**Kick-off: wire-free robotic lawn mower, all-wheel drive**

A chain of garden centres wants a robotic mower under its own label, for home owners with steep, broken-up lawns who won't lay a boundary wire. The chain reopens the price every autumn. Aim at 480 euros ex works with battery, at 60,000 a year.

What it must do:

- Mow a lawn of 800 m² in a day, and run 2.5 hours per charge on grass kept short by frequent mowing.
- Climb 35° and cross a 40 mm kerb, also with one wheel alone. Turning on the spot must not tear the turf.
- Cut at any height from 25 to 55 mm, set from the app. The cutter must ride over humps and stand a sideways push of 50 N.
- Along a wall on one side, leave no more than 30 mm uncut.
- Stay within 650 mm long, 520 mm wide and 320 mm high, so that it fits the chain's carton and passes under garden benches.
- Weigh no more than 18 kg, as one person carries it.
- Live outdoors all season and be hosed clean: IP56.
- Meet EN 50636-2-107: it stops when lifted, when it hits something, and at a press on top.
- Fit the chain's existing dock: two contacts on the tail, 28 mm apart and 188 mm above the ground, 25.2 V and 3 A at most.

Owners must be able to change blades with one hex key. The chain changes its accent colour between seasons, and that must not mean opening the sealed body.

We are a moulding and die-casting works for garden machines. Our largest moulding press closes with 1,000 t. Assembly is by hand with screwdrivers, and nobody on the line shims, measures or adjusts.

---

**What 35° asks of the wheels**

I allow 16 kg, or 157 N. On 35° the slope pulls back with 157 × sin 35° = 90 N. At a wheel radius of 86 mm that is 7.7 N·m, so 1.9 N·m at each of four wheels. If the nose goes light and the rear pair does all the work, each needs 3.9 N·m.

The kerb asks for a similar torque. To roll over a 40 mm edge, a wheel that carries 39 N lifts it on a lever of √(86² − 46²) = 73 mm: 2.9 N·m.

Each wheel gets a 28 W brushless motor of 0.3 N·m and a 15:1 planetary reducer. Less a tenth in the gears, that gives 4 N·m at 60 rpm, or 0.54 m/s; the peak is 6 N·m.

Driving only the rear wheels would have the torque but not the grip. The slope needs a friction coefficient of 0.70 with every wheel pulling. With a quarter of the weight on idle front wheels it needs 0.93, too much for wet grass.

**Turning without tearing the turf**

Four plain driven tyres would drag the front pair sideways in every turn, 352 mm ahead of the rear axle. Steered front wheels avoid that, but add joints and a steering motor. I use omni wheels in front and steer by speed difference alone.

Each front wheel has two rows of eight barrel rollers. A roller touches the ground over about 25° of its 45° pitch, so one row would thump. A second row, offset by half a pitch, closes the gaps. The rollers are EPDM on nylon cores, on 4 mm stainless pins trapped between two glass-filled nylon halves. The rear wheels have lugged EPDM tyres on polypropylene rims.

**Four wheels on the ground**

On a rigid frame, one wheel on a kerb lifts another. Four sprung wheels would need four sets of guides. One rocking front axle does the job with one pin: a 30 × 20 × 2 steel box tube on a 10 mm pin, free to ±6°. A 40 mm kerb under one wheel tips it asin(40/350) = 6.6°, so the last 0.6° goes into the rubber buffers.

The same pin senses lifting. It can fall 6 mm, which takes a magnet away from a Hall switch. Wheel torque, 12 N·m at peak, would tip a loose pin. A stamped steel yoke therefore slides between the tunnel walls and takes the torque on cheeks that are flat over 28.5 mm of height, with about 420 N.

Two springs pull the axle up, 0.6 N/mm × 13.5 mm = 8 N each. Springs that pushed would force the pin off its seat as the nose grows light uphill, and report a false lift. The axle with its wheels weighs an estimated 41 N, so it still drops against the 21 N that the springs reach.

**Reaching the wall**

One 320 mm disc in the middle would end 160 mm from the centre line, while the rear tyre reaches 218 mm. That leaves 58 mm uncut along a wall, and a disc moved far enough sideways would strike the tyres. A second disc outboard of the wheels would make the mower about 557 mm wide.

So a 200 mm disc runs in the middle, and a 120 mm edge disc sits between the right wheels, 36 mm behind the front one and 24 mm ahead of the rear one. Its tips come within 25 mm of the guard's outer face.

A shelf under the outer 30 mm of the edge disc keeps shoes out. It also presses the grass down ahead of the blades, which leaves 25 + 30 = 55 mm uncut along a wall. The shelf must become a steel comb with fingers that point ahead, so that grass stands up between them; gaps that still keep shoes out, and fingers stiff enough to stay off the blade screws 3.8 mm above, have to be worked out and tested. The two cutting circles miss each other by 4 mm, because the main disc must pass the edge disc's level. In the open the next lane takes that strip; along a wall, a pass with the left side to it does.

**Height setting and humps**

Lifting the whole body would move 16 kg. I lift only the main motor and its disc, about 1 kg. The blades travel from 20 to 65 mm above the lawn on an 8 × 2 lead screw, whose drive gives 100 N. The motor's cup only rests on the nut, so a hump can push the disc up. The cup is die-cast aluminium with fins, as it must shed the heat of an 88 W motor.

The cup slides on two 8 mm rods. With two close fits, any error in the spacing of their moulded sockets would jam it, and nobody may adjust it. The left rod guides; the right one has 1 mm of play and only stops rotation. A 50 N push at the blades bends a rod to about 76 MPa if one takes it all; 303 stainless yields at about 190 MPa.

The edge disc stays at 50 mm. A second lift would cost too much for a narrow strip. The chain has to say whether it accepts 120 mm along the wall that stay at 50 mm and don't follow humps, or pays for that lift, which must carry the comb as well.

**A dry body with a busy floor**

The electronics sit in a PC-ABS tub under an upper housing. Eighteen screws from below squeeze a sponge seal from 4.2 to 3 mm, which also takes up the mouldings' warp. The white ASA shells outside carry no seal.

A steel pan would weigh 0.11 m² × 1.5 mm × 7.85 g/cm³ = 1.3 kg in its floor alone, against 0.4 kg for 3 mm of PC-ABS. Its posts, sockets and axle tunnel would also have to be welded on, which the price doesn't allow. The tub needs at most 0.22 m² × 35 MPa = 7.7 MN, about 785 t, so it is one moulding on our largest press.

A folded rubber boot closes the gap round the moving cup. Wheel and bumper leads plug into five sealed sockets in the deck. Each wheel's lead runs through its hollow stub axle.

**Finding the way, and knowing when to stop**

Three cameras and a satellite receiver replace the wire. A laser scanner would work in the dark, but strains the price. The lenses sit 262 mm up and the head's cap ends at 290 mm, so there is little height for a taller mast. The die-cast neck also cools the vision processor.

The bumper moves 4 mm against two springs, at about 10 to 16 N, and trips Hall switches. The stop key opens two normally closed switches, which drop the drives' relay without the controller's help.

**Energy and dock**

A 25.2 V dock means six lithium-ion cells in series. Two in parallel give 21.6 V × 6.1 Ah = 132 Wh. The pack lies over the rear axle; 120 mm of battery behind the tyres would break the length limit.

**One hub, four times**

All four wheels share one stub axle, hub, lid, cap, motor and reducer, so each is needed 240,000 times a year. That pays for a die-cast hub with turned seats. Two 6001 bearings stand one on either side of the tread's middle.

The stub is turned from 303 stainless, 12 mm with a 6 mm bore. With all weight on the rear pair, 78 N on a 65 mm lever gives 36 MPa at the flatted section, so a threefold knock, 108 MPa, stays below yield. Fatigue at the flat's shoulder has to be worked out. A flat takes the wheel's torque against a steel clamp in the rear, and in a broached bore in front.

Knuckles and rear beam are die-cast. Cutter discs, spring arms and axle cover are glass-filled nylon. The white shells and the coloured side inserts are ASA, which stands sunlight.

**Assembly and service**

Hub drives, head, keypad and cutters are built on the bench. Sockets, lift, battery bay and board go into the open tub. The upper housing is plugged in and screwed down. Then follow the axles, nose and discs from below, the guards from the sides, and last the battery through the tail.

A flat on each cutter shaft, just longer than its set screw is thick, sets the disc's height without measuring. The main disc's blade screws come out through holes in its lower ring. The coloured side inserts are held by the guards' own screws.

**Check against the brief**

- Area: 0.20 m × 0.54 m/s is 390 m²/h before overlap and turns, as only the main disc cuts at the set height. 800 m² a day is to be tested.
- 2.5 hours: to be tested. It allows 53 W on average, so the wheel brakes must be held open at a reduced current. At full cutter power, 128 W, the pack lasts an hour at most, so it holds only in light grass.
- 35°: met on torque with four wheels pulling. On the rear pair alone, 3.9 of 4 N·m leaves nothing for soft ground, which then draws on the 6 N·m peak; at 18 kg even firm ground does, with 4.4 N·m. How long the motors stand that has to be worked out. Grip is to be tested. There is no holding brake, so the controller must hold the mower on a slope. The stop key cuts that hold too, and 16 kg would roll downhill: every wheel motor needs a spring-applied brake of at least 3.9 / 15 × 18 / 16 = 0.29 N·m, for the 18 kg allowed. It costs money, current, a longer hub and more cores than the eight in each wheel's lead. The model below has neither this brake nor the edge disc's comb, and can't be released without both.
- 40 mm kerb: torque is met; the crossing is to be tested. The disc must be raised first, the guard's shelf hangs only 40.5 mm above the lawn, so a tyre that sinks 1 mm lets it strike a narrow ridge, and the comb must hang higher. The front mudguard's narrow gap to the tipped wheel has to be checked against tolerances.
- Turf: to be tested.
- Cutting height: met by the main disc, 20 to 65 mm. Missed by the edge disc, fixed at 50 mm.
- Humps: the main disc can ride up as far as 65 mm; whether its guides slide freely under a push at the disc's edge is to be tested. They jam if friction passes 44 / (2 × 147) = 0.15, which dry polymer bushes can reach; then the bushes must stand further apart. Missed by the edge disc, which can't move. 50 N: the rods hold; the moulded sockets and the edge disc's pod are to be tested.
- Wall strip: missed, with 55 mm uncut. The tips reach 25 mm, but the shelf keeps the grass from them; the cut above the comb is to be tested.
- Size: met as drawn, 588 × 468 × 290 mm; the longer hubs have 52 mm of width left. Mass: an estimated 16 kg leaves 2 kg for brakes, longer hubs and comb, and is to be weighed with them.
- IP56: to be tested. A season outdoors: not shown, as sunlight embrittles the PC-ABS of tub, hatch, guards and bumper beam, and the PC of keypad, stop key and fairings; both need UV-stabilised grades and a weathering test. EN 50636-2-107: missed on slopes, where the mower rolls on after a press on top. How a brake fits into the hub, and how its cores leave it, has to be worked out; the rest is to be tested.
- Dock: met in contact positions, 28 mm apart and 188 mm up, and in voltage and current, 25.2 V and 3 A; docking is to be tested. Hex key: met, 2.5 mm for all nine blade screws. Accent colour: met, as the inserts' screws don't open the sealed body.
- Assembly: nothing is shimmed, measured or adjusted, but screwdrivers alone don't do it. Bearings are pressed, stator leads soldered, blade inserts sunk in hot and nuts tightened; we must plan those stations or buy these units built up.
- Price: not costed; that must be done before release, brakes and comb included. The shared hub drive, steering without a mechanism, cameras and the single lift serve it.

design.py (build123d, millimetres) builds the pieces and their assembly, and ends with product, the parts list, where each made piece names the folder of its shop programs. Part 1 of 4:

FILE: design.py
"""Four-wheel-drive robotic lawn mower with omni front wheels, a three-camera head and an edge cutter.

x points to the mower's left, y to its rear, z up; the origin is on the lawn under the main disc.
Body pieces are built about that origin, wheel pieces about the middle of their axle with z along it.
"""

import math
from functools import cache

from build123d import *


WALL, TUB_WALL, DRAFT = 2.5, 3, 1
FINE = 0.6  # draft of ribs, bosses and bores

# Wheels
FRONT_Y, REAR_Y, WHEEL_R = -177, 175, 86
ROWS, ROLLER_CIRCLE, ROLLERS, ROLLER_LENGTH, ROW_PHASE = (156, 194), 70, 8, 42, 11.25
CORE_LENGTH, CORE_D, ROLLER_PIN, ROW_SCREW_R = 43, 10, (4, 55), 53
CAP_SCREW_R, CAP_SEAT, RING_R, RING_FACE, RING_BEAD = 33.3, 203, (55, 60), 216, 0.4
LUGS, TREAD_R, TYRE_SPAN, DRUM_R = 10, 80, (128, 218.5), 69

# Hub drive, as distances from the mower's middle
STUB_D, STUB_SEAT_D, STUB_COLLAR_D, STUB_BORE = 12, 15, 17, 6
STUB_SLIP_D, STUB_GEAR_D = 11.96, 14  # the shank slips through the inner bearing, and the outer bearing floats on the nose
STUB_START, STUB_COLLAR, STUB_SEAT, STUB_GEAR, STUB_NOSE, STUB_END = 80, 129.5, 138, 160.2, 184.4, 193
STUB_FLAT, REDUCER_FLAT, FLAT_DEPTH, LEAD_HOLE = (91, 107), 178, 1, (134, 5)
STUB_HALF = STUB_D / 2 - FLAT_DEPTH  # from the axis to either flat
FLAT_Z = WHEEL_R - STUB_HALF
HUB_NECK, SEAL_END, HUB_BEARING, HUB_FLANGE, RING_GEAR, HUB_END = 114, 119, 121.5, 153, 164, 192
BEARING_D, BEARING_W, HUB_BORE, HUB_R, LOBE_R = 28, 8, 60, 33.6, 4.4  # seats for a 6001 bearing and a 12 x 28 x 5 lip seal
BEARING_SEAT, GEAR_SEAT, HUB_FLANGE_D, CAP_THREAD = BEARING_D - 0.02, 59.5, 82, 10.5  # the ring gear passes the O-ring's land without touching it
LID_SPIGOT, LID_FACE, LID_GROOVE, LID_GROOVE_D, WHEEL_CLAMP = 185, 195, (187.5, 189.7), 57.5, 197
MODULE, SUN_TEETH, RING_TEETH = 0.5, 36, 108  # of both planetary stages
SUN_D, RING_D, STAGE = MODULE * SUN_TEETH, MODULE * RING_TEETH, RING_TEETH / SUN_TEETH
REDUCTION = (1 + STAGE) ** 2 - 1  # the second carrier stands still and the common ring turns: 15 to 1

# Front axle
AXLE_Z, AXLE_TUBE, AXLE_HALF, ROCK = 120, (30, 20, 2), 109, 6
PIVOT_D, PIVOT_LENGTH, BUSH_D, GAITER_GRIP = 10, 60, 12, 0.52
PIVOT_CAP_SCREW, PIVOT_CAP_T = (11.5, 26.5), 3  # from the axle's middle
AXLE_DROP, DROP_MAGNET, DROP_SENSOR = 6, (8, 8), (-12, FRONT_Y)  # the axle falls when the mower is picked up, and takes its magnet from a Hall switch
SOCKET_PLAY, KNUCKLE_SCREW = 0.3, 45  # round the bare tube's end; the screw's tip clamps the tube's far wall
KNUCKLE_X, KNUCKLE_Z, KNUCKLE_HALF, KNUCKLE_WAIST, KNUCKLE_LUG = (76, 113), (68, 139), 18.5, 15, 31
KNUCKLE_FLAT, KNUCKLE_POCKET = 15.6, (12, 11, 1.2)  # the flats from the wheel's axis; the pocket's half length, half height and depth
COLLAR_X, COLLAR_R, COLLAR_EAR, COLLAR_SLIT, COLLAR_SEAT = (107, 124), 24.5, 28.5, 0.3, 4
GAITER_FOLDS = [(76, 1.6, -GAITER_GRIP), (72.5, 1.6, -GAITER_GRIP), (71, 5, 2.2), (69.4, 2.9, 0.4), (67.6, 6.7, 3.9), (65.9, 4.4, 1.7), (64, 8.3, 5.5), (62.4, 8.1, 6.4)]  # x, and outside and inside from the tube
STRUT_X, STRUT_Z, STRUT_TILT, STRUT_SPAN, ARM_DEPTH = 94, 185, 20, (-49, 12.5), 10
HOOK_EAR, HOOK_HOLE = (4, 2.2), (2.6, 0.5)  # on the knuckle, for the spring's lower hook: radius and half thickness; bore, and its depth under the spring's end
EYE_THREAD, EYE_RING, EYE_SEAT = (2.5, 5), (3, 1.8), 16.6  # a screw eye in the arm's cap takes the upper hook: its thread, its ring's bore and wire, and its boss's mouth
TUNNEL_HALF, TUNNEL_ROOF, BUFFER_X = 20, 142, 42
YOKE_HALF, YOKE_T, YOKE_Z, YOKE_PLAY, YOKE_CORNER, YOKE_DRAIN, YOKE_BORE = 16, 2.5, (-15.5, 18), 0.25, 4, 6, PIVOT_D - 0.02  # heights from the pivot
ARM_PLAN = [(-70, -30, 3), (-56, -51, 3), (-36, -50, 6), (22, -12, 16), (22, 12, 16), (-36, 50, 6), (-56, 51, 3), (-70, 30, 3)]
ARM_SCREWS, FAIRING_SCREWS = [(-55, -25), (-55, 25)], [(-8.5, -23), (-8.5, 23)]
MUDGUARD_PLAN = [(20, -29.5, 1), (38, -25.5, 5), (60, -15, 5), (60, 71, 6), (39, 75, 5), (31, 67, 4), (20, 65, 1)]
FAIRING_PLAN = [(-36, -56, 1), (-39, -93, 3), (-32, -100, 5), (8, -83, 5), (23, -29, 3), *MUDGUARD_PLAN[1:6], (-5, 60.5, 6), (-25, 50, 1), (-35, 25, 2), (-19, 12, 3), (-19, -12, 3), (-35, -25, 2)]
MUDGUARD_RIM, MUDGUARD_LIP = 1.2, [(20, -40), (20, -11), (32, -11, 3), (40, 4.5, 6), (48, 18), (70, 18), (70, -40)]  # the lip's lower edge (x, z) clears the wheel, also when a step tips the axle over its buffer
FAIRING_PAD = [(-15, 23, 1), (-29, 34, 1), (-30, 25.5, 1), (-19.5, 17, 1)]
WING_PLAN = [(-33, -59, 2.5), (-36, -92, 3), (-31, -96.5, 3), (6, -80.5, 4), (18, -36, 2.5), (12, -28, 2.5)]

# Chassis: half outlines (x, y, corner radius) at PLAN_Z, and lines (y, z) seen from the side
DECK, PLAN_Z, TAIL_Y, SEAL_GAP = 100, 145, 249, 1.2
RIM_DROP, SEAL_SQUEEZE = 1.8, 1.2  # the rim ends under the belt line, behind the upper housing's drip edge
BOW = [(50, -284, 6), (63, -135, 40), (78, -105, 22), (203, -46, 22)]
RIM_PLAN = [*BOW, (203, 128, 24), (66, 214, 25), (48, TAIL_Y, 7)]
TUB_PLAN = [*BOW, (203, -27, 0), (196, -23, 0), (196, 68, 6), (102, 82, 10), (82, 142, 20), (64, 204, 6), (46, 208, 4), (46, TAIL_Y, 5)]
BELT = [(-340, 126), (-278, 126), (-185, 162), (-96, 162), (-36, 145), (356, 245)]
BAND = 15
HOUSING_SCREWS = [(22, -245, 148), (55, -119.5, 184), (112, -54, 163), (160, -57, 141), (165, 82, 178), (190, 112, 174), (97, 138, 211), (128, 160, 186.5), (54, 213, 200)]
DECK_SEAM = [(163, 55), (121, 57), (110, 68), (100, 70), (90, 72), (84, 80), (77, 122)]
ARCH_RIBS = [(79, 148), (74, 165), (69, 183)]
TRAY_Z, TRAY_SCREWS = 66, [(30, -216), (38, -137), (24, -106)]
COMB = [(92, -125), (112, -112), (133, -98), (154, -86), (175, -73)]
FRONT_PORT, REAR_PORT, BUMPER_PORT = (16, -134), (58, 146), (0, -268)  # sealed sockets in the deck
PORT_THREAD, PORT_TOP, PLUG_D, PLUG_END, ELBOW_REACH = 12, 114, 9.5, 88, 12  # the plug passes the knuckle's bore
LAMP_LEAD, SIDE_LEAD = (13, -134, 188.7), (194, 76, 176)  # where they pass the upper housing
SPEAKER_AT, VENT_AT = (-114, 109), (106, 114)
SPEAKER, SPEAKER_Z, SPEAKER_EAR = (14, 20, 8), 177, (18, 1.5)  # half sizes and height
WASHER_SEAT = 0.8  # a sealing washer 1 thick, squeezed

# Top skin: rows (y, crown, slope of the wings, depth and x of the scallop) and the lower edge (x, y, z, corner radius, lean of the flank that follows)
DOME = [(-150, 165, 0.43, 17, 88), (-100, 200, 0.52, 19, 87), (-50, 226, 0.56, 16, 84), (0, 239.5, 0.56, 5.5, 80), (50, 245, 0.52, 0.7, 80),
        (100, 247.3, 0.44, 0, 80), (150, 248, 0.38, 0, 80), (200, 245.8, 0.36, 0, 80), (250, 239, 0.35, 0, 80), (300, 230, 0.34, 0, 80)]
DOME_X, KNEE, SCALLOP = (0, 22, 40, 52, 60, 68, 76, 85, 100, 125, 155, 190, 230), (70, 36), (28, 170)  # knee: x and width; scallop: its inner and its outer slope's width
FLANKS = [(0, -130, 181, 14, 41), (197, -38, 154, 28, 42), (197, 124, 194, 26, 31), (65, 207, 215, 22, 16), (45, 246, 221, 12, 30)]
SHOULDER, SHELL_EDGE, SHELL_TIP, SHELL_SWEEP, INNER_SKIN, LENS_LEAN, LENS_TONGUE = 9, 9, -92, 45, 7, 12, 1.1
TONGUE = [(28, -22, 1), (20, -32, 3), (-20, -32, 3), (-28, -22, 1)]  # the shell reaches into the notch of the neck's flange
SADDLE = [(56, -125, 206, 3, 27), (57, -30, 227, 8, 20), (48, -24, 228, 8, 20)]
REAR_SEAM = [(50, 98, 0), (122, 207, 0), (122, 290, 0)]
SHELL_SCREWS, NOSE_SCREWS = [(135, -20, 176), (120, 90, 209)], [(0, -262, 146), (0, -196, 173), (0, -138, 203)]
COVER_SCREW, LENS_Y, RAIN_AT = (56, 201, 243), (81, 179), (4, 12.5, 242)
NOSE = [(-318, 134, 36, 131.5), (-273, 156, 40, 153.6), (-229, 176, 44, 174), (-177, 196.5, 45, 194.8), (-125, 212.6, 46, 212), (-100, 217, 46, 216.5)]  # y, crown, and the crease's x and z
NOSE_FACET, NOSE_HALF = 25, 75  # slope of the long side facets, and how far they are drawn
NOSE_PLAN = [(0, -304, 120), (43, -296, 16), (50, -231, 4), (53.5, -226, 4), (57, -127, 5), (26, -125, 3), (19, -115.5, 4)]
BEAK_SLOT, SLOT_FLOOR, BROW = [(30, -320, 1), (23, -291, 4)], 133, 3.5
HOOD_FOOT, HOOD_TOP, HOOD_BLEND = [(34, -171, 6), (31, -90, 2)], [(15, -158, 5), (13, -90, 2)], (7, 3)  # plans at z 190 and 226; radii at foot and top
HOOD_ROOF = [(-180, 217), (-137, 221.3, 60), (-100, 216.5)]
CHANNEL_Y, LAMP_Y, LAMP_PLAN = (-229, -125), -157, [(23, 200.6, 4), (16.5, 215.3, 3.5)]
LAMP_SCREW, LAMP_EAR = (13, -144.5, 204.2), 1.6

# Keypad
KEYPAD_PLAN, STOP_PLAN = [(43, 47, 8), (64, 85, 8), (35, 137, 10)], [(17, 69, 4), (37, 103, 4), (24, 125, 4)]
STOP_Y, STOP_FOOT, STOP_TOP, STOP_TRAVEL, STOP_SWITCH_X, SAFETY_AT = 101, 240, 255, 2, 16, (0, 74.5, 247)
KEYPAD_Z, KEYPAD_SCREWS, KEYS, PILOT_LAMPS = 226, [(25, 58), (43.5, 103.5)], [(36, 67), (46, 86)], [(3, 58), (9, 58)]
KEYPAD_BOARD = [(32, 53, 3), (56, 84, 3), (45.5, 109, 3), (28, 128, 3)]
BOARD_T, SWITCH_HEIGHT, KEYPAD_WAY = 1.6, 5, [(-12, 70, 2), (12, 70, 2), (12, 84, 2), (-12, 84, 2)]
STOP_COLLAR, STOP_SKIRT, STOP_BOOT = 2.4, (0.5, 234.5), (232, 1, 0.12)  # the skirt's inset and foot; the boot's foot, wall and stretch
STOP_PAD_Z = KEYPAD_Z + BOARD_T + SWITCH_HEIGHT + STOP_TRAVEL + 4.1  # rubber pads 5 high press the switches by 0.9
STOP_ROCKER = [(-8, 1), (-1, 0), (1, 0), (8, 1)]  # the foot of the key's sleeve (y, z): it stops in line with the switches, also when the key is pushed at an end

# Vision head
HEAD_SEAT = [(-340, 161), (20, 237)]
HEAD_SCREWS, NECK_TOP, HEAD_Y, HEAD_BOLT = [(32, -114, 215), (40, -33.3, 231)], 245, (-104.5, -64, -44), (19, -76)  # y of the face, the seam and the back's rim
HEAD_SECTION, HEAD_REAR = [(32, NECK_TOP, 4), (57.5, 253, 3), (60.5, 262, 6), (58, 272, 3), (25, 279.5, 30)], [(25, 248.5, 4), (48, 254.5, 3), (50.5, 262, 6), (48.5, 269.5, 3), (22, 276.5, 30)]
HEAD_WALL, HEAD_GAP, HEAD_POINT, CHIN, WINDOW_RIM = 2, 0.6, (-37.5, 262), [(12.3, 248.6, 1.5), (17.8, NECK_TOP, 1.5)], 1.1
CAP_ROWS = [(-112, 273.4, 26.5, 282.6, 28, 282.2), (-65, 274.6, 17.5, 290, 31.5, 283), (-41, 272.6, 27, 281.8, 31.5, 280.2)]  # y, the edge's z, and x and z of the ridge's top and foot
CAP_PLAN = [(26, -110, 12), (61.5, -106, 4), (64, -66, 8), (57, -45.5, 4), (29, -42, 2), (17, -66, 2)]
HEAD_SEAL = [(-38.5, -31.5, 8), (38.5, -31.5, 8), (38.5, 31.5, 8), (-38.5, 31.5, 8)]
NECK_SEAL, NECK_WAY, CAP_BUSH_D = [(-26, -86, 4), (26, -86, 4), (26, -68, 4), (-26, -68, 4)], 8, 10
CAMERAS, CAMERA_Y, CAMERA_Z, CAMERA_EAR, GLASS = (-40, 0, 40), -92, 262, (8.5, 1.2), (15, 0.7)
SPACER_Z = (NECK_TOP + HEAD_WALL + 0.15, NECK_TOP + HEAD_WALL + 15.15)
NECK_SLOT, HEAD_FLUTES, FLUTE_SEAT = [(-82, 236, 1.6), (-71, 236, 1.6), (-71, 239.6, 1.6), (-82, 239.6, 1.6)], [(56.2, 262.5), (15.5, 276)], 3
MOBILE_ANTENNA, WIFI_ANTENNA = (56, -1), (21, 1)  # length, and the lower or upper facet of the plastic back

# Cutters
CUT_Z, LIFT = 60, (-40, 5)
BLADE, BLADE_HOLE, BLADE_PITCH, BLADE_PLAY = (36, 19, 0.7), 5.2, 12, 0.5
BLADE_SHOULDER, BLADE_HEAD, BLADE_THREAD, BLADE_RELIEF = (5, 1.3), (9, 2.6), (4, 7), 3.1
MAIN_PIVOT_R, DISC_R, DISC_SEAT, RING_SCREW_R = 76, 86.5, 64, 66
EDGE_AT, EDGE_Z, EDGE_PIVOT_R, EDGE_DISC_R, EDGE_SEAT = (-164, 5), 50, 36, 46, 54
HUB_SCREW_R, CUTTER_HUB, SHAFT_D, MOTOR_SCREW_R, SET_SCREW_Z = 13, (35, 6, 18, 16), 8, 15, 11  # flange and boss: across, high
CUP_Z, CUP_R, POD_Z = (84, 186), 30, 74.5
BOOT_STRETCH, BOOT_WALL, BOOT_CUFF, BOOT_FOLD, BOOT_FOLDS, BOOT_FLANGE = 0.99, 1, 2, (33, 44.5, 6.2), 6, (1.6, 1.2)  # fold: radii and pitch; flange: free and clamped
ROD_X, ROD_D, ROD_Z, ROD_SOCKET, LEAD_SCREW, LEAD, WELL = 60, 8, (103.5, 202), 113, (52, -44), 2, (46, 131)
BRIDGE_POSTS, BOOT_SCREW_R, NUT_TOP = [(28, -62), (0, 59.5)], 54.5, CUP_Z[1] - 3
GUIDE_D, GUIDE_BUSH, GUIDE_Z = 10, 10, (ROD_SOCKET - LIFT[0], ROD_Z[1] - LIFT[1])  # seats for 8 x 10 x 10 plain bearings
GUIDE_FLOAT = 1  # the left rod guides the cup; the right one runs in 9 x 11 x 10 bearings and only keeps it from turning
GUIDE_SEATS = [(ROD_X, GUIDE_D), (-ROD_X, GUIDE_D + GUIDE_FLOAT)]
MOTOR_ORING, MOTOR_GROOVE, HOME_MAGNET = 37, 1.15, (-40, -15, 187.5)
GEARMOTOR_SCREWS, GEARMOTOR_Z = [(72, -63), (88, -25)], 111
POD_SCREWS, STRIP_SCREWS = [(-181, -37), (-132, -32), (-132, 44), (-182, 55)], [(-235, -60), (-235, -1), (-231, 57)]
GUARD_TABS, TAB_GUSSETS, POST_GROOVE = [(-210, y) for y in (-50, -12, 20, 52)], (-41, -21, -3, 11, 29, 43), (7.1, 0.75)

POD_RIM, POD_FLOOR = [(-195, -49, 12), (-92, -52, 34), (-92, 70, 34), (-195, 67, 6)], [(-193.5, -47.5, 11), (-113, -45, 20), (-113, 63, 20), (-193.5, 65.5, 5)]

# Side guards
GUARD_X, GUARD_SCREWS = 217, [(182, -38), (171, 9), (183, 56)]
GUARD_PLAN = [(-99, 49, 8), (91, 49, 8), (82, 108, 8), (-43, 108, 4), (-52, 121, 5), (-89, 121, 8)]
POCKET_PLAN = [(-75, 61, 6), (63, 61, 6), (58, 97, 6), (-70, 97, 6)]
GUARD_ARM = [(-225.5, -68, 2), (-203, -68, 2), (-203, -22, 1), (-197.5, -18, 1), (-197.5, 70, 2), (-225.5, 70, 2)]
GUARD_BACK, GUARD_ENDS, GUARD_BROW = (-216, 3), 5, 4  # the open side: foot x, lean; lean of the ends; radius along the top
EDGE_GUARD_PLAN = [(-245, -96, 13), (-250, -4, 700), (-245, 88, 13), (-190, 102, 0), (-190, -109, 0)]
NICHE_PLAN, NICHE_BACK, NICHE_FRAME = [(-72, 60, 5), (66, 60, 5), (63, 97, 5), (-69, 97, 5)], -229, 4.5
FORK_TOP, FORK_T = DECK - SEAL_GAP - 3, 1.5  # the inserts' forks lie under the heads of the guards' screws
EDGE_GUARD = (47, 108, 18)  # foot, top and lean
SHELF_PLAN = [(-230, -71, 1), (-194, -74, 5), (-194, 50, 10), (-182, 70, 2), (-183, 87, 2), (-202, 87, 2), (-212, 62, 1), (-230.5, 38, 1)]
SHELF_Z = (40.5, 43.5)  # 3.8 under the heads of the edge blades' screws

# Rear axle, battery and boards
BARREL_R, BARREL_X, AXLE_BOLTS, AXLE_SCREWS = 31, 110, [(33, 138), (35, 198)], [(86, 151), (86, 199)]
SKID_PLAN = [(69, 106, 4), (76, 146, 2), (47, 200, 2), (47, 227, 4)]
CLAMP, CLAMP_X, CLAMP_SCREW_Y = (15.6, 36, 5), sum(STUB_FLAT) / 2, 10
CLAMP_THREAD, COVER_THREAD = 12.5, 8.5
PACK, PACK_AT, PACK_SOCKET = (74, 120, 42), (0, 194, 137), (13, 126.5, 125)  # the socket by one of its two screws
HATCH_SCREWS, HATCH_Y, CONTACT_AT = [(30, 107), (30, 168)], 256, (14, 188)
HATCH_BOW, HATCH_CROWN = 260, (257.4, 261.6)  # the bow's radius, and y of its crown above and over the battery
CONTACT = (4, 10, 8.4, 2.8)  # thread, length, head across and high
BAY_SCREWS, BOARD_AT, BOARD_HOLES = [(50, 98), (50, 136)], (0, 116, 170), [(62, -42), (62, 42), (34, 80)]
BOARD_PLAN = [(68, -48, 3), (68, 48, 3), (46, 48, 2), (46, 86, 3)]  # its tail carries the power switches
ANTENNA_AT, ANTENNA_EARS = (0, 182, 222), 30

# Bumper
BUMPER_Y, BUMPER_Z, BUMPER_HALF, BUMPER_TRAVEL = (-325, -304), 97, 216, 4
BUMPER_GUIDE_X, BUMPER_TAB_X, BUMPER_SENSOR_X, BUMPER_BOLT, TONGUE_Z = 112, 167, 140, (17.5, -265), 76
WEB_Y, BUMPER_MAGNET_Y = BUMPER_Y[1] + BUMPER_TRAVEL, -310

SIDE, FRONT = Plane.YZ, Plane.XZ  # heights on SIDE are x, on FRONT -y
STRUT = Pos(0, FRONT_Y, STRUT_Z) * Rot(STRUT_TILT, 0, 0)
CUT, KEEP = Mode.SUBTRACT, Mode.INTERSECT


# Sketches and features

def tan(degrees):
    return math.tan(math.radians(degrees))


def polar(r, degrees):
    return r * math.cos(math.radians(degrees)), r * math.sin(math.radians(degrees))


def pairs(points):
    """Each point and its twin on the other side."""
    return [(side * x, *rest) for x, *rest in points for side in (1, -1) if x or side > 0]


def both(half):
    """A whole outline from its half on +x."""
    return [*half, *((-x, *rest) for x, *rest in reversed(half) if x)]


def rect(x0, x1, y0, y1, r=0):
    return [(x0, y0, r), (x1, y0, r), (x1, y1, r), (x0, y1, r)]


def height(line, y):
    (y0, z0), (y1, z1) = next((a, b) for a, b in zip(line, line[1:]) if y <= b[0])
    return z0 + (z1 - z0) * (y - y0) / (y1 - y0)


def on_line(line, x, y, rise=0):
    """A place on the slope that a line (y, z) gives."""
    return Pos(x, y, height(line, y) + rise) * Rot(math.degrees(math.atan(height(line, y + 1) - height(line, y))), 0, 0)


def outline(points, z=0, inset=0, shrink=None):
    """A closed wire through (x, y, corner radius), moved inward by inset (one for all edges, or one each); shrink comes off the radii."""
    count, spots = len(points), [Vector(p[0], p[1], z) for p in points]
    insets = inset if isinstance(inset, list) else [inset] * count
    shrink = min(insets) if shrink is None else shrink
    turn = math.copysign(1, sum(a.cross(b).Z for a, b in zip(spots, spots[1:] + spots[:1])))
    ways = [(b - a).normalized() for a, b in zip(spots, spots[1:] + spots[:1])]
    corners = []
    for k in range(count):
        a, b = ways[k - 1], ways[k]
        sine = a.cross(b).Z
        corner = spots[k] + (a * -insets[k] + b * insets[k - 1]) * (turn / sine)
        r = points[k][2] if len(points[k]) > 2 else 0
        r = r and max(r - shrink * math.copysign(1, sine * turn), 0.3)
        half = math.radians(a.get_angle(b)) / 2
        corners.append((corner - a * (r * math.tan(half)), corner + (b - a).normalized() * (r / math.cos(half) - r), corner + b * (r * math.tan(half)), r))
    edges = []
    for here, there in zip(corners, corners[1:] + corners[:1]):
        edges += [Edge.make_three_point_arc(*here[:3])] if here[3] else []
        edges.append(Edge.make_line(here[2], there[0]))
    return Wire(edges)


def sketch(points, z=0, inset=0, on=Plane.XY):
    return on * Face(outline(points, z, inset))


def section(points):
    """A sketch (r, z, corner radius) to revolve about z."""
    return sketch(points, on=Plane.XZ)


def turned(points, at=(0, 0), on=Plane.XY):
    return on * (Pos(*tuple(at)[:2]) * Solid.revolve(section(points), 360, Axis.Z))


def blend(wires, on=Plane.XY):
    return on * Solid.make_loft(wires, ruled=True)


def taper(points, z0, z1, draft=DRAFT, inset=0, on=Plane.XY, at=None):
    """A drafted extrusion that narrows from z0 toward z1; the outline holds at z0, or at the height given."""
    lean = tan(draft) * math.copysign(1, z1 - z0)
    insets = inset if isinstance(inset, list) else [inset] * len(points)
    return blend([outline(points, z, [i + lean * (z - (z0 if at is None else at)) for i in insets]) for z in (z0, z1)], on)


def peg(at, d, z0, z1, draft=FINE, on=Plane.XY):
    """A round post or hole, d across at z0, that narrows toward z1."""
    return turned([(0, z0), (d / 2, z0), (d / 2 - abs(z1 - z0) * tan(draft), z1), (0, z1)], at, on)


def hole(at, d, z0, z1, on=Plane.XY):
    return peg(at, d, z0, z1, 0, on)


def tapped(at, d, mouth, end):
    """A blind thread from mouth to end, and the drilled hole that runs on beyond it."""
    way, core = math.copysign(1, end - mouth), {4: 3.3, 5: 4.2}[d] / 2
    return turned([(0, mouth), (d / 2, mouth), (d / 2, end), (core, end), (core, end + 1.5 * way), (0, end + (1.5 + core / tan(59)) * way)], at)


def sleeve(at, outer, bore, mouth, root, on=Plane.XY, draft=FINE):
    """A cored boss whose wall thickens from its mouth to its root."""
    lean = abs(root - mouth) * tan(draft)
    return turned([(bore / 2, mouth), (outer / 2, mouth), (outer / 2 + lean, root), (bore / 2 - lean, root)], at, on)


def boss(at, screw, mouth, root, on=Plane.XY):
    return sleeve(at, 2 * screw, 0.8 * screw, mouth, root, on)


def rib(a, b, z0, z1, thick=1.8, on=Plane.XY):
    """A drafted rib from a to b, rooted at z0."""
    a, b = Vector(a), Vector(b)
    side = (b - a).normalized().cross(Vector(0, 0, thick / 2))
    return taper([(p.X, p.Y) for p in (a + side, b + side, b - side, a - side)], z0, z1, FINE, on=on)


def slab(points, x0, x1, on=SIDE, inset=0):
    return Solid.extrude(sketch(points, x0, inset, on), on.z_dir * (x1 - x0))


def under(line, rise=0):
    """All that lies under a line (y, z)."""
    return slab([*((y, z + rise) for y, z in line), (line[-1][0], -20), (line[0][0], -20)], -320, 320)


def one(shape):
    return max(Compound(shape).solids() if isinstance(shape, list) else shape.solids(), key=lambda s: s.volume)


def twins(*shapes):
    return [twin for shape in shapes for twin in (shape, shape.mirror(Plane.YZ))]


def leaning(half, z0, z1, inset=0):
    """A solid with flat flanks through the points (x, y, z, corner radius, lean of the flank that follows), mirrored; a blunt front stands nearly upright."""
    points = both(half)
    leans = [p[4] for p in half] + [p[4] for p in reversed(half[:-1])] + [DRAFT]
    wires = []
    for z in (z0, z1):
        lines = []
        for a, b, lean in zip(points, points[1:] + points[:1], leans):
            start, end = (Vector(p[0], p[1]) for p in (a, b))
            inward = Vector(0, 0, 1).cross(end - start).normalized()
            start, end = (q + inward * ((z - p[2]) * tan(lean) + inset / math.cos(math.radians(lean))) for q, p in ((start, a), (end, b)))
            lines.append((start, end - start))
        spots = [p + u * ((q - p).cross(v).Z / u.cross(v).Z) for (p, u), (q, v) in zip(lines[-1:] + lines, lines)]
        wires.append(outline([(s.X, s.Y, p[3]) for s, p in zip(spots, points)], z, shrink=inset))
    return blend(wires)


def dome_z(x, crown, slope, depth, valley):
    """The crown runs over a soft knee into the wing, which is scooped out beside the saddle."""
    knee, soft = KNEE
    fall = (math.hypot(x - knee, soft) + math.hypot(x + knee, soft)) / 2 - math.hypot(knee, soft)
    return crown - slope * fall - depth * math.cos(min(abs(x - valley) / SCALLOP[x > valley], 1) * math.pi / 2) ** 2


def vault(inset):
    """All that lies under the smooth roof, or under one that is inset lower."""
    wires = []
    for k, (y, *row) in enumerate(DOME):
        before, after = DOME[max(k - 1, 0)], DOME[min(k + 1, len(DOME) - 1)]
        across = lambda x: (dome_z(x + 8, *row) - dome_z(abs(x - 8), *row)) / 16
        along = lambda x: (dome_z(x, *after[1:]) - dome_z(x, *before[1:])) / (after[0] - before[0])
        half = [(x, y, dome_z(x, *row) - inset * math.hypot(1, across(x), along(x))) for x in DOME_X]
        points = [(-x, y, z) for x, y, z in half[:0:-1]] + half
        feet = [points[-1], (DOME_X[-1], y, 60), (-DOME_X[-1], y, 60), points[0]]
        wires.append(Wire([Edge.make_spline(points, parameters=[p[0] for p in points]), *(Edge.make_line(a, b) for a, b in zip(feet, feet[1:]))]))
    return Solid.make_loft(wires)


# The skin, from which shells and covers are cut

@cache
def skin(inset, soft=True):
    body = one(leaning(FLANKS, 128, 256, inset) & vault(inset))
    roof = max(body.faces(), key=lambda f: f.center().Z * f.area)
    return one(body.fillet(SHOULDER - inset, roof.edges())) if soft else body


@cache
def nose_roof(inset):
    """A low crown between two long facets."""
    wires = []
    for k, (y, crown, x, z) in enumerate(NOSE):
        before, after = NOSE[max(k - 1, 0)], NOSE[min(k + 1, len(NOSE) - 1)]
        along = (after[1] - before[1]) / (after[0] - before[0])
        sink, x = inset * math.hypot(1, along), x - inset * tan(NOSE_FACET / 2)
        half = [(x, y, z - sink), (NOSE_HALF, y, z - sink - (NOSE_HALF - x) * tan(NOSE_FACET)), (NOSE_HALF, y, 60)]
        points = [*half, *((-u, v, w) for u, v, w in reversed(half))]
        wires.append(Wire([Edge.make_three_point_arc(points[-1], (0, y, crown - sink), points[0]), *(Edge.make_line(a, b) for a, b in zip(points, points[1:]))]))
    return Solid.make_loft(wires)


@cache
def top_shell():
    return one(skin(0) - skin(WALL) - under(BELT, SEAL_GAP + WALL + 0.2))


def rim(inset=0):
    return taper(both(RIM_PLAN), 260, 90, inset=inset, at=PLAN_Z)


@cache
def tub(inset):
    """The chassis without its fittings, open upward: the tub, the band round it, the axle's tunnel and the cutter's well."""
    body = taper(both(TUB_PLAN), 260, DECK + inset, inset=inset, at=PLAN_Z)
    if inset == TUB_WALL:  # the deck meets the walls in a fillet
        body = body.fillet(TUB_WALL / 2, body.edges().group_by(Axis.Z)[0])
    body += rim(inset) - under(BELT, inset - BAND)
    tunnel = taper(rect(-90, 90, FRONT_Y - TUNNEL_HALF, FRONT_Y + TUNNEL_HALF), 90, TUNNEL_ROOF + inset, inset=-inset, at=AXLE_Z)
    r, reach = PIVOT_D / 2 + inset, PIVOT_LENGTH / 2 + 0.25 + inset
    arch = [(-r - 0.7, 90), (r + 0.7, 90), (r + 0.1, AXLE_Z + r, r), (-r - 0.1, AXLE_Z + r, r)]
    saddle = slab(arch, -FRONT_Y - 50, -FRONT_Y + 50, FRONT) & taper(rect(-20, 20, FRONT_Y - reach, FRONT_Y + reach), 90, 140, at=AXLE_Z)
    well = peg((0, 0), 2 * (WELL[0] + inset + 0.7), 90, WELL[1] + (0 if inset else 5), DRAFT)
    return one(body - tunnel - saddle - well)


def tower(at, top, bore, inset):
    """A hollow post that a screw enters from below: its room (inset 0), or its outside."""
    return peg(at, bore + 2 * inset, top - WALL + inset, 90, -DRAFT)


def pivot_cap_screws():
    return pairs([(PIVOT_CAP_SCREW[0], FRONT_Y + side * PIVOT_CAP_SCREW[1]) for side in (1, -1)])


def ports():
    return pairs([FRONT_PORT, REAR_PORT, BUMPER_PORT])


def boot_screws():
    return [polar(BOOT_SCREW_R, 15 + 90 * k) for k in range(4)]


def speaker_plan():
    (x, y), (wide, long, _) = SPEAKER_AT, SPEAKER
    return rect(x - wide, x + wide, y - long, y + long, 6)


def speaker_screws():
    return [(SPEAKER_AT[0] + side * SPEAKER_EAR[0], SPEAKER_AT[1]) for side in (1, -1)]


def groove(points, z, deep=0.4, wide=0.8):
    """A fine line along points, in a face that looks down."""
    return one(Part() + [rib(a, b, z, z + deep, wide) for a, b in zip(points, points[1:])] + [hole(p, wide + 0.1, z, z + deep) for p in points])


def make_chassis():
    floor, roof, (pack_x, _, pack_z) = DECK + TUB_WALL, TUNNEL_ROOF + TUB_WALL, PACK
    post_top = ROD_Z[1] - 10
    towers = [(p, p[2]) for p in pairs(HOUSING_SCREWS)] + [(p, post_top) for p in pairs(BRIDGE_POSTS)]
    sockets = [(p, 3.5) for p in pairs(TRAY_SCREWS) + pivot_cap_screws()] + [(p, 4.2) for p in GUARD_SCREWS + POD_SCREWS] + [(p, 4.8) for p in pairs(AXLE_BOLTS)]
    door = rect(-pack_x / 2 - 0.5, pack_x / 2 + 0.5, PACK_AT[2] - pack_z / 2 - 0.5, PACK_AT[2] + pack_z / 2 + 0.5, 2)
    with BuildPart() as chassis:
        add((tub(0) - tub(TUB_WALL)) & under(BELT, -RIM_DROP))
        add([one(tower(at, top, 8, WALL) & tub(1)) for at, top in towers])
        add([peg(at, 2 * screw + 0.6, DECK + 1, 115.8) for at, screw in sockets])
        # Blind sockets for the lift's rods, and crowns on the three posts that carry their bridge
        add([peg(at, 13.4, floor - 1, ROD_SOCKET) for at in pairs([(ROD_X, 0)])])
        for x, y in pairs(BRIDGE_POSTS):
            add([peg((x, y), 7.2, post_top, ROD_Z[1]), rib((x - 6.2, y), (x + 6.2, y), post_top, ROD_Z[1]), rib((x, y - 6.2), (x, y + 6.2), post_top, ROD_Z[1])])
        add([boss(at, 3.5, PACK_AT[2] - pack_z / 2, floor - 1) for at in pairs(BAY_SCREWS)])
        add([boss(at, 2.9, GEARMOTOR_Z, floor - 1) for at in GEARMOTOR_SCREWS] + [boss(p, 2.9, p[2], floor - 1) for p in pairs([PACK_SOCKET])])
        # Rails under the battery, bosses for the boot's ring, and a seat for the switch that senses the axle's drop
        add(twins(rib((20, 124), (20, TAIL_Y - 2), floor - 1, PACK_AT[2] - pack_z / 2, 2.2)))
        add([peg(at, 6.4, floor - 1, WELL[1] + BOOT_FLANGE[1]) for at in boot_screws()])
        add([peg(DROP_SENSOR, 6.4, TUNNEL_ROOF + 1, TUNNEL_ROOF - 6), *(rib((-4, FRONT_Y + y), (4, FRONT_Y + y), roof - 1, roof + 2.5) for y in (-6.1, 6.1))])
        # Ribs that stiffen the deck
        add(twins(*(rib(a, b, floor - 1, floor + 7, 2.2) for a, b in (((65, 0), (138, 0)), ((35, 33), (162, 33)), ((45, -17), (138, -17)), ((28, -39), (28, -122)), ((28, 39), (28, 108))))))
        # Ribs in the rear wheels' arches
        add(twins(*(one((rib((x - 4, y - 1), (x + 7, y + 2), 200, 112, 3.2) & under(BELT, 1 - BAND)) - tub(1)) for x, y in ARCH_RIBS)))
        # The speaker's level seat and its two bosses
        seat = taper(speaker_plan(), SPEAKER_Z, 160, -FINE) - taper(speaker_plan(), SPEAKER_Z, 160, FINE, 2)
        add([one(s - under(BELT, 1 - BAND)) for s in (seat, *(peg(at, 5.8, SPEAKER_Z, 160, -FINE) for at in speaker_screws()))])
        add([peg(at, 2.3, SPEAKER_Z, SPEAKER_Z - 6) for at in speaker_screws()], mode=CUT)
        # Door frame and hatch bosses
        add(taper(door, -TAIL_Y + 2, -HATCH_Y + 2, inset=-3.2, on=FRONT))
        add([peg(at, 7.2, -TAIL_Y + 2, -HATCH_Y, on=FRONT) for at in pairs(HATCH_SCREWS)])
        add([tower(at, top, 8, 0) for at, top in towers], mode=CUT)
        add([hole(p, 3.9, p[2] - 4, p[2] + 0.1) for p in pairs(HOUSING_SCREWS)] + [peg(at, 2.8, ROD_Z[1], post_top + 0.3) for at in pairs(BRIDGE_POSTS)], mode=CUT)
        add([turned([(0, floor), (ROD_D / 2 + 0.02, floor), (ROD_D / 2 + 0.02, ROD_SOCKET - 0.5), (ROD_D / 2 + 0.5, ROD_SOCKET), (0, ROD_SOCKET)], at) for at in pairs([(ROD_X, 0)])], mode=CUT)
        add([peg(DROP_SENSOR, 2.3, roof, roof - 7.2), *(peg(at, 2.3, WELL[1] + BOOT_FLANGE[1], WELL[1] - 10) for at in boot_screws())], mode=CUT)
        add([peg(at, 0.8 * screw, DECK, 114.5) for at, screw in sockets], mode=CUT)
        add([hole(EDGE_AT, 46, DECK, floor), *(hole(at, PORT_THREAD + 0.2, DECK, floor) for at in ports())], mode=CUT)
        # The seam line in the deck, which stops short of the pod's seal, and two pockets under the tail
        add([groove(DECK_SEAM, DECK), groove(DECK_SEAM[3:], DECK).mirror(Plane.YZ)], mode=CUT)
        add(twins(on_line(BELT, 61, 209.5, -BAND) * taper(rect(-2.4, 2.4, -1.4, 1.4, 0.5), -0.5, 1.2, 16)), mode=CUT)
        add(taper(door, -260, -TAIL_Y + 5, FINE, on=FRONT, at=-TAIL_Y + 5), mode=CUT)
        add([peg(at, 2.8, -HATCH_Y, -TAIL_Y + 0.8, on=FRONT) for at in pairs(HATCH_SCREWS)], mode=CUT)
        add([hole(at, 4.4, -260, -TAIL_Y + 4, FRONT) for at in pairs([CONTACT_AT])], mode=CUT)
        # Sound holes by the right rear wheel, and a vent by the left one
        with Locations(SPEAKER_AT), GridLocations(4.5, 5.5, 5, 6):
            add(hole((0, 0), 2, 160, 180), mode=CUT)
        with Locations(VENT_AT), GridLocations(3.5, 3.5, 5, 5):
            add(hole((0, 0), 1.5, 160, 180), mode=CUT)
    return chassis.part


def band(outside, inside, low, high):
    """A strip round the rim, between two insets and two heights over the belt line."""
    return one(((rim(outside) - rim(inside)) & under(BELT, high)) - under(BELT, low))


def make_housing_seal():
    """Closed-cell EPDM sponge, squeezed by 29%, which takes up the mouldings' warp; its skirt hangs inside the chassis' wall."""
    with BuildPart() as seal:
        add([band(1.3, 4.3, -RIM_DROP - SEAL_SQUEEZE / 2, SEAL_GAP + SEAL_SQUEEZE / 2), band(TUB_WALL + 0.1, 4.3, -3 - RIM_DROP, 0)])
    return seal.part


def saddle(inset):
    return one(leaning(SADDLE, 140, 236, inset) & under(HEAD_SEAT, -inset))


def channel(inset):
    """The cross channel in the nose, in which the spring arms lie; its floor runs on into the saddle."""
    return taper(rect(-90, 90, CHANNEL_Y[0], CHANNEL_Y[1] + 10), 230, 140, inset=-inset, at=185) - STRUT * slab(rect(-99, 99, -99, -ARM_DEPTH - inset), -99, 99)


@cache
def housing_body(inset):
    """The upper housing as a solid: nose with the slot in its tip, saddle for the head, and inner dome with the keypad's recess."""
    beak = [(0, -310, 120), (47, -301, 16), *RIM_PLAN[1:]]
    bounds = taper(both(beak), 120, 250, inset=inset + 1, at=PLAN_Z)
    x, y, z, _, lean = SADDLE[0]
    flanks = slab(both([(x - inset / math.cos(math.radians(lean)) + (z - h) * tan(lean), h) for h in (120, 240)]), -y - 5, 320, FRONT)
    nose = one(bounds & nose_roof(WALL + 0.2 + inset) & slab(rect(-320, y + 10, 100, 260), -90, 90))
    brow = [e for e in nose.edges() if (e @ 0.5).Y < CHANNEL_Y[0] and min((e @ 0).Z, (e @ 1).Z) > 125 and (abs((e @ 0.5).X) > 44 or (e @ 0.5).Y < -298)]
    nose = ((nose if inset else nose.fillet(BROW, brow)) & flanks) - channel(inset)
    slot = taper(both(BEAK_SLOT), 155, SLOT_FLOOR - inset, 5, -inset, at=SLOT_FLOOR)
    recess = taper(both(KEYPAD_PLAN), 250, KEYPAD_Z - 2.5 - inset, inset=3.5 - inset)
    gutter = taper(rect(-125, 125, 66, 72), 250, KEYPAD_Z - 2.5 - inset, inset=-inset)  # drains the recess to both sides
    return one(one(skin(INNER_SKIN + inset, False) + (saddle(inset) & bounds) + nose) - recess - gutter - slot)

def make_upper_housing():
    outer, room, clip = housing_body(0), housing_body(WALL), housing_body(1.2)
    wells, posts = pairs(SHELL_SCREWS) + NOSE_SCREWS[:1], NOSE_SCREWS[1:]
    rain_pad = rect(-11.5, 11.5, RAIN_AT[1] - 6, RAIN_AT[1] + 6, 3)
    with BuildPart() as housing:
        add(outer + (rim() & under(BELT, SEAL_GAP + WALL)))
        add([room, under(BELT, SEAL_GAP)], mode=CUT)
        # A cross wall in the beak carries the seal
        add(one(rib((-49, BOW[0][1] + 2.5), (49, BOW[0][1] + 2.5), 152, BELT[0][1] + SEAL_GAP, 2.9) & clip))
        # The drip edge, which keeps a hose's jet off the seal
        add(one(band(0, 1.2, 0.5 - RIM_DROP, SEAL_GAP) & slab(rect(BOW[0][1] + 8, 300, 100, 260), -250, 250)))
        flanged = one(clip + (rim(1) & under(BELT, SEAL_GAP + 1.2)))
        add([one(boss(p, 3.5, p[2], p[2] + 24) & flanged) for p in pairs(HOUSING_SCREWS)])
        add([one(boss(p, 2.9, ANTENNA_AT[2], 246) & clip) for p in pairs([(ANTENNA_EARS, ANTENNA_AT[1])])])
        add([one(peg(p, 13.5, p[2] - WALL, p[2] + 22, -DRAFT) & clip) for p in wells])
        add([one(peg(p, 8.4, p[2] - 19.5, p[2] + 4, -FINE) & clip) for p in pairs(HEAD_SCREWS)])
        add([one(peg(p, 7, p[2] - WALL, p[2] - 26, -FINE) - clip) for p in pairs([COVER_SCREW])])
        add([one(peg(p, 12, p[2], p[2] - 22, -DRAFT) - clip) for p in posts])
        add([peg(p, 6.5, KEYPAD_Z - 3, KEYPAD_Z) for p in pairs(KEYPAD_SCREWS)])
        # A ring and two ribs carry the keypad's board under the stop key
        add([sleeve((0, STOP_Y), 14, 10, KEYPAD_Z, KEYPAD_Z - 3), *twins(rib((6, STOP_Y), (41, KEYPAD_SCREWS[1][1]), KEYPAD_Z - 3, KEYPAD_Z, 2.2))])
        add(taper(rain_pad, 232.6, RAIN_AT[2]))
        add([peg(p, 8.5, p[2], p[2] + 24, -DRAFT) for p in wells], mode=CUT)
        add([hole(p, 3.9, p[2] - 3, p[2] + 1) for p in wells + posts] + [peg(p, 7.6, p[2] - WALL, p[2] - 26, -DRAFT) for p in posts], mode=CUT)
        add([peg(p, 3.4, p[2], p[2] - 17.5) for p in pairs(HEAD_SCREWS)], mode=CUT)
        add([peg(p, 2.8, p[2] - WALL, p[2] - 13) for p in pairs([COVER_SCREW])], mode=CUT)
        add([hole(p, 3.3, KEYPAD_Z - 6, KEYPAD_Z) for p in pairs(KEYPAD_SCREWS)], mode=CUT)
        add([taper(rain_pad, 228, RAIN_AT[2] - 3, inset=2), *(hole(p, 2.92, 236, 244) for p in pairs([RAIN_AT]))], mode=CUT)
        # Well under the head, and ways for the leads of keypad, lamp and side lights
        add([taper(rect(-24, 24, -100, -52, 6), 230, 200), taper(KEYPAD_WAY, 230, 215), hole(LAMP_LEAD, 5, 180, 195)], mode=CUT)
        add(on_line(HEAD_SEAT, 0, HEAD_BOLT[1], -1) * taper(HEAD_SEAL, 2, 0, 15, -0.9), mode=CUT)
        add([hole(p, 2.5, 170, 180) for p in pairs([SIDE_LEAD])] + twins(lens_tongue(0.08)), mode=CUT)
        add([hole((STRUT * Pos(side * (STRUT_X + a), b, -ARM_DEPTH - WALL / 2)).position, 5, 150, 190) for a, b in ARM_SCREWS for side in (1, -1)], mode=CUT)
    return housing.part


def shell_edge():
    """All that lies under the shell's lower edge, which is rounded at its tip and sweeps round the belt line's last corner."""
    tip, (low, foot), (tail, top) = (SHELL_TIP, height(BELT, SHELL_TIP) + SHELL_EDGE), *BELT[-2:]
    return slab([(tip[0] + 4, 230), (*tip, 4), (low, foot + SHELL_EDGE, SHELL_SWEEP), (tail, top + SHELL_EDGE), (tail, 100), (-170, 100), (-170, 230)], -320, 320)


def make_main_shell():
    with BuildPart() as shell:
        add(top_shell())
        add([one(boss(p, 3.5, p[2], p[2] + 24) & skin(1.2, False)) for p in pairs(SHELL_SCREWS)])
        add([shell_edge(), leaning(SADDLE, 140, 245, -0.6) - slab(TONGUE, 228, 250, Plane.XY), slab(both(REAR_SEAM), 150, 260, Plane.XY)], mode=CUT)
        extrude(sketch(both(KEYPAD_PLAN), 200, -0.4), 60, dir=(0, 0, 1), mode=CUT)
        extrude(sketch(rect(-12, 12, RAIN_AT[1] - 6.5, RAIN_AT[1] + 6.5, 3.5), 230), 20, dir=(0, 0, 1), mode=CUT)
    return shell.part


def make_rear_cover():
    with BuildPart() as cover:
        add(top_shell())
        extrude(sketch(both(REAR_SEAM), 150, 0.5), 110, dir=(0, 0, 1), mode=KEEP)
        extrude(sketch(both(KEYPAD_PLAN), 200, -0.4), 60, dir=(0, 0, 1), mode=CUT)
        # The raised field over the satellite antenna
        add(one(taper(both([(50, 141, 2), (38, 213, 6)]), 240, 252, 10) & skin(-0.6, False)) - skin(1, False))
        add([one(peg(p, 12.5, p[2], p[2] - 24, -4) - skin(WALL)) for p in pairs([COVER_SCREW])])
        add([peg(p, 8, p[2] - WALL, p[2] - 30, -3) for p in pairs([COVER_SCREW])], mode=CUT)
        add([s for p in pairs([COVER_SCREW]) for s in (hole(p, 3.9, p[2] - 3, p[2]), peg(p, 9, p[2], p[2] + 6, -10))], mode=CUT)
    return cover.part


def lens_strip(outside, inside, low, high, y0, y1):
    """What lies between two flanks (lean, inset) along the shell's edge, between two heights over the belt line."""
    outer, inner = (leaning([(*p[:4], p[4] if lean is None else lean) for p in FLANKS], 128, 256, inset) for lean, inset in (outside, inside))
    band = (under(BELT, high) - under(BELT, low)) & taper(rect(90, 220, y0, y1), 150, 230)
    return one((band & outer) - inner)


def lens_tongue(play):
    """It stands in a groove of the upper housing, and the shell's edge holds the lens down in it."""
    flange = SEAL_GAP + WALL
    return lens_strip((-2, -0.6 - play), (2, 1.4 + play), flange - LENS_TONGUE - play, flange, LENS_Y[0] + 9 - 2 * play, LENS_Y[1] - 3 + 2 * play)


def make_side_lens_left():
    with BuildPart() as lens:
        add([lens_strip((LENS_LEAN, 0.4), (LENS_LEAN, 2.6), SEAL_GAP + WALL, SHELL_EDGE, *LENS_Y), lens_tongue(0)])
    return lens.part


def make_light_strip_left():
    with BuildPart() as strip:
        add(lens_strip((None, INNER_SKIN - 1.2), (None, INNER_SKIN), SEAL_GAP + WALL + 0.5, SHELL_EDGE, LENS_Y[0], LENS_Y[0] + 26))
    return strip.part


def mirrored(shape):
    with BuildPart() as twin:
        add(shape.mirror(Plane.YZ))
    return twin.part


def make_side_lens_right():
    return mirrored(make_side_lens_left())


def make_light_strip_right():
    return mirrored(make_light_strip_left())


def hood(inset):
    """The scoop over the front lamp, before its roof is cut."""
    return blend([outline(both(HOOD_FOOT), 190, inset * 1.1), outline(both(HOOD_TOP), 226, inset * 1.1)])


def hood_roof(inset):
    return slab([*((y, z - inset, *r) for y, z, *r in HOOD_ROOF), (HOOD_ROOF[-1][0], 100), (-330, 100), (-330, 200)], -90, 90)


@cache
def nose_body(inset):
    """The cover as a solid; outside, the hood is blended into it."""
    roof = nose_roof(inset)
    body = one((roof + hood(inset)) & slab(rect(-330, -110, 100, 240), -90, 90))
    if not inset:
        body = one(body.fillet(HOOD_BLEND[0], [e for e in body.edges() if abs((e @ 0.5).X) < 36 and -172 < (e @ 0.5).Y < -111 and roof.distance_to(e @ 0.5) < 0.01]))
    body = one(body & hood_roof(inset))
    top = [e for e in body.edges() if (e @ 0.5).Y < -111 and (e @ 0.5).Z > 217 and abs(abs((e @ 0).X) - abs((e @ 1).X)) + abs((e @ 0).Y - (e @ 1).Y) + ((e @ 0.5).Y < -158) > 0.5]
    return body if inset else one(body.fillet(HOOD_BLEND[1], top))


def lamp_window(reach):
    """The opening in the hood's front, from reach ahead of the lamp."""
    return taper(both(LAMP_PLAN), reach - LAMP_Y, -LAMP_Y, on=FRONT, at=-LAMP_Y)


def make_nose_cover():
    with BuildPart() as cover:
        add(nose_body(0))
        extrude(sketch(both(NOSE_PLAN), 100), 140, dir=(0, 0, 1), mode=KEEP)
        add([nose_body(WALL), lamp_window(25)], mode=CUT)
        add([one(boss(p, screw, p[2], 222) & nose_body(1.2)) for screw, places in ((3.5, NOSE_SCREWS), (2.9, pairs([LAMP_SCREW]))) for p in places])
    return cover.part


def make_lamp_bezel():
    """A funnel that leans with the hood's front; the lamp's two screws clamp its forked ears."""
    (x, y, seat), plan = LAMP_SCREW, both(LAMP_PLAN)
    low, high = seat - 2 * LAMP_EAR, seat - LAMP_EAR
    with BuildPart() as bezel:
        add(taper(plan, -LAMP_Y, 11 - LAMP_Y, inset=0.15, on=FRONT))
        add(hood(0.4), mode=KEEP)
        add(blend([outline(plan, -LAMP_Y, 2.6), outline(plan, 11 - LAMP_Y, 1)], FRONT), mode=CUT)
        # Ears
        add(twins(slab([(x - 4.8, LAMP_Y), (x + 4.8, LAMP_Y), (x + 4.4, y + 3.5, 1), (x + 1.7, y + 3.5), (x + 1.6, y - 1.6, 1.5), (x - 1.6, y - 1.6, 1.5), (x - 1.7, y + 3.5), (x - 4.4, y + 3.5, 1)], low - 1, high, Plane.XY)
                  & slab([(LAMP_Y, low - 0.1), (y + 4, low + 0.07), (y + 4, high - 0.17), (LAMP_Y, high)], -30, 30)))
    return bezel.part


def make_lamp():
    x, y, seat = LAMP_SCREW
    with BuildPart() as lamp:
        add(taper(both(LAMP_PLAN), -LAMP_Y, -LAMP_Y - 6, 12, 2, FRONT))
        add(twins(slab(rect(x - 4, x + 4, LAMP_Y + 0.5, y + 3.5, 1), seat - LAMP_EAR, seat, Plane.XY)))
        add([hole(p, 3.2, seat - LAMP_EAR, seat) for p in pairs([LAMP_SCREW])], mode=CUT)
    return lamp.part


@cache
def tray_body(inset):
    plan = both([(49, -283, 6), (62, -135, 30), (70, -101, 4)])
    ramp = under([(-300, TRAY_Z), (-143, TRAY_Z), (-110, DECK - WALL), (-90, DECK - WALL)], inset * 1.1)
    pocket = taper(both([(36, -277, 3), (40, -228, 3)]), TRAY_Z - 1, TONGUE_Z - 3 + inset * 1.2, inset=-inset)
    return one(taper(plan, DECK + inset, TRAY_Z - 1, 7, inset, at=DECK) - ramp - pocket)


def bow_y(x):
    """Where the chassis' front wall stands."""
    (x0, y0, _), (x1, y1, _) = BOW[2:]
    return y0 + (y1 - y0) * (x - x0) / (x1 - x0)


def tray_notches():
    """For the bumper's tongue and the front axle."""
    return [taper(rect(-31, 31, -290, -276), 101, TONGUE_Z, 4, at=TONGUE_Z), *twins(taper(rect(49.5, 70, FRONT_Y - 18.5, FRONT_Y + 18.5), 101, 76, 4, at=76))]


def make_nose_tray():
    wing = [(58, -118, 0), (72, -103, 0), (90, -98, 0), (90, -119, 0), (177, -67, 0), (177, -57, 0), (130, -60, 20), (106, -53, 10), (92, -80, 14), (50, -100, 20)]
    with BuildPart() as tray:
        add(tray_body(0))
        extrude(sketch(both([(40, -112), *wing]), DECK - WALL), WALL, dir=(0, 0, 1))
        add(tray_body(WALL) & slab(rect(-300, -113, 60, 110), -99, 99), mode=CUT)
        # The comb that lifts the grass ahead of the deck
        for x, tip in COMB:
            back = bow_y(x - 2) - 1
            fin = [(back, DECK - 1), (tip, DECK - 1), (tip + 1, 112, 4), (back - 3.4, 134), (back - 3, 147), (back - 0.7, 147)]
            add(twins(one(slab(fin, x - 3, x + 3) & taper(rect(x - 1.8, x + 1.8, -140, -40), DECK - 1, 150, FINE))))
        # Ribs round the bumper's bolts, lines and bumps on the underside
        grid = [rib((x, -278), (x, -227), TONGUE_Z - 2, TRAY_Z + 1) for x in (-17.5, 0, 17.5)] + [rib((-39, y), (39, y), TONGUE_Z - 2, TRAY_Z + 2) for y in (BUMPER_BOLT[1], -251, -238)]
        add(grid + [peg(at, 18.5, TONGUE_Z - 2, TRAY_Z + 0.5) for at in pairs([BUMPER_BOLT])])
        add([peg(at, 16, TRAY_Z + 0.1, TRAY_Z - 1.3, 50) for at in pairs([(30, -200), (30, -155)])])
        add([one(peg(at, 11.5, DECK, TRAY_Z, -FINE) & (tray_body(1) - slab(rect(-300, 0, DECK, 110), -99, 99))) for at in pairs(TRAY_SCREWS[:2])])
        add([peg(at, 15, TONGUE_Z - 3, TRAY_Z - 1, -FINE) for at in pairs([BUMPER_BOLT])], mode=CUT)
        add([peg(at, 7.4, DECK - WALL, TRAY_Z - 2, -FINE) for at in pairs(TRAY_SCREWS[:2])], mode=CUT)
        add([hole(at, 3.9, DECK - 4, DECK) for at in pairs(TRAY_SCREWS)] + [hole(at, 6.6, TONGUE_Z - 4, TONGUE_Z) for at in pairs([BUMPER_BOLT])], mode=CUT)
        # Drain holes and slots, two fine grooves, and ways for a screwdriver to two of the housing's screws
        add([hole((0, y), 5, TRAY_Z - 1, TRAY_Z + 3) for y in (-207, -160)] + twins(taper(rect(46.5, 49.5, -198, -152, 1.4), TRAY_Z, TRAY_Z + 3)), mode=CUT)
        add(twins(rib((9, -222), (9, -146), TRAY_Z, TRAY_Z + 0.5, 1)) + [peg(p, 5.5, DECK, 80, -FINE) for p in pairs(HOUSING_SCREWS[1:2])], mode=CUT)
        add(tray_notches(), mode=CUT)
    return tray.part


def hatch_body(inset):
    """The hatch as a solid, bowed across the mower, and deeper over the battery."""
    bow = lambda crown: hole((0, crown - HATCH_BOW), 2 * (HATCH_BOW - inset), 90, 240)
    plans = rect(-45, 45, 99.8, 229, 8), rect(-44.4, 44.4, 100.2, 175, 7)
    return one(Part() + [taper(plan, -TAIL_Y - 1.5 + inset, -264, 3, inset, FRONT, -TAIL_Y - 1.5) & bow(crown) for plan, crown in zip(plans, HATCH_CROWN)])


def make_tail_hatch():
    door, slats = rect(-PACK[0] / 2, PACK[0] / 2, PACK_AT[2] - PACK[2] / 2, PACK_AT[2] + PACK[2] / 2, 2), Pos(0, 1.5, 0) * hatch_body(0)
    with BuildPart() as hatch:
        add(hatch_body(0))
        add([one(rib((x, 114), (x, 161), -HATCH_Y - 1, -265, 3.4, FRONT) & slats) for x in range(-28, 29, 8)])
        add([hatch_body(WALL), taper(door, -TAIL_Y, -HATCH_Y, 3, -4.2, FRONT, -HATCH_Y)], mode=CUT)
        # A flat land for the seal, seats for the screws, and two ribs that hold the battery in
        add(one((taper(door, -HATCH_Y, -262, -DRAFT, -4.3, FRONT) - taper(door, -HATCH_Y, -262, DRAFT, -1.2, FRONT)) & hatch_body(1)))
        add([one(peg(at, 10.5, -HATCH_Y, -262, -DRAFT, FRONT) & hatch_body(1)) for at in pairs(HATCH_SCREWS)])
        add([rib((x, 122), (x, 152), -HATCH_Y - 3.5, -PACK_AT[1] - PACK[1] / 2, on=FRONT) for x in (-16, 16)])
        add([s for at in pairs(HATCH_SCREWS) for s in (hole(at, 3.9, -HATCH_Y + 1, -262, FRONT), peg(at, 7.4, -HATCH_Y - WALL, -264, -3, FRONT))], mode=CUT)
        add([taper(rect(x - 8, x + 8, z - 7, z + 7, 3), -252, -259, -3, on=FRONT) for x, z in pairs([CONTACT_AT])], mode=CUT)
    return hatch.part


def gasket(plan, outside, inside, thick):
    """A flat frame between two insets of an outline."""
    with BuildPart() as seal:
        extrude(sketch(plan, inset=outside), thick, dir=(0, 0, 1))
        extrude(sketch(plan, inset=inside), thick, dir=(0, 0, 1), mode=CUT)
    return seal.part


def make_keypad_seal():
    return gasket(KEYPAD_WAY, -4.5, -0.5, 3.5)


def make_head_seal():
    return gasket(HEAD_SEAL, 0, 4, 1.5)


def make_neck_seal():
    return gasket(NECK_SEAL, 0, 2.5, 1.5)


def make_hatch_seal():
    return gasket(rect(-PACK[0] / 2, PACK[0] / 2, -PACK[2] / 2, PACK[2] / 2, 2), -4, -0.6, 3)


def make_battery_bay():
    half, top, foot, front = PACK[0] / 2 + 0.3, PACK_AT[2] + PACK[2] / 2 + 0.2, PACK_AT[2] - PACK[2] / 2, PACK_AT[1] - PACK[1] / 2 - 0.1
    room = rect(-half, half, front, 270)
    plate = [(67, BOARD_AT[1] - 48, 5), (67, BOARD_AT[1] + 48, 5), (half + WALL + 1, 180, 3), (half + WALL + 1, 243, 1)]
    with BuildPart() as bay:
        extrude(sketch(both(plate), top), WALL, dir=(0, 0, 1))
        add(taper(rect(-half - WALL - 0.5, half + WALL + 0.5, front - WALL - 0.5, 242.5), top + 1, foot + 1, FINE))
        add([peg(at, 13.5, top + 1, foot) for at in pairs(BAY_SCREWS)])
        add([boss((x, BOARD_AT[1] + y), 2.9, BOARD_AT[2], top + 1) for x, y in pairs(BOARD_HOLES)])
        add([peg((x, BOARD_AT[1] + y), 3.5, top + 1, BOARD_AT[2]) for x, y in pairs([(28, -34), (0, 44), (30, 48)])])
        add(taper(room, foot, top, FINE, at=top), mode=CUT)
        add([peg(at, 8.6, top + 3, foot + WALL) for at in pairs(BAY_SCREWS)] + [hole(at, 3.9, foot, foot + 3) for at in pairs(BAY_SCREWS)], mode=CUT)
        add(taper(rect(-12, 12, front - 7, front + 3), foot, PACK_AT[2] + 8, 3), mode=CUT)
    return bay.part
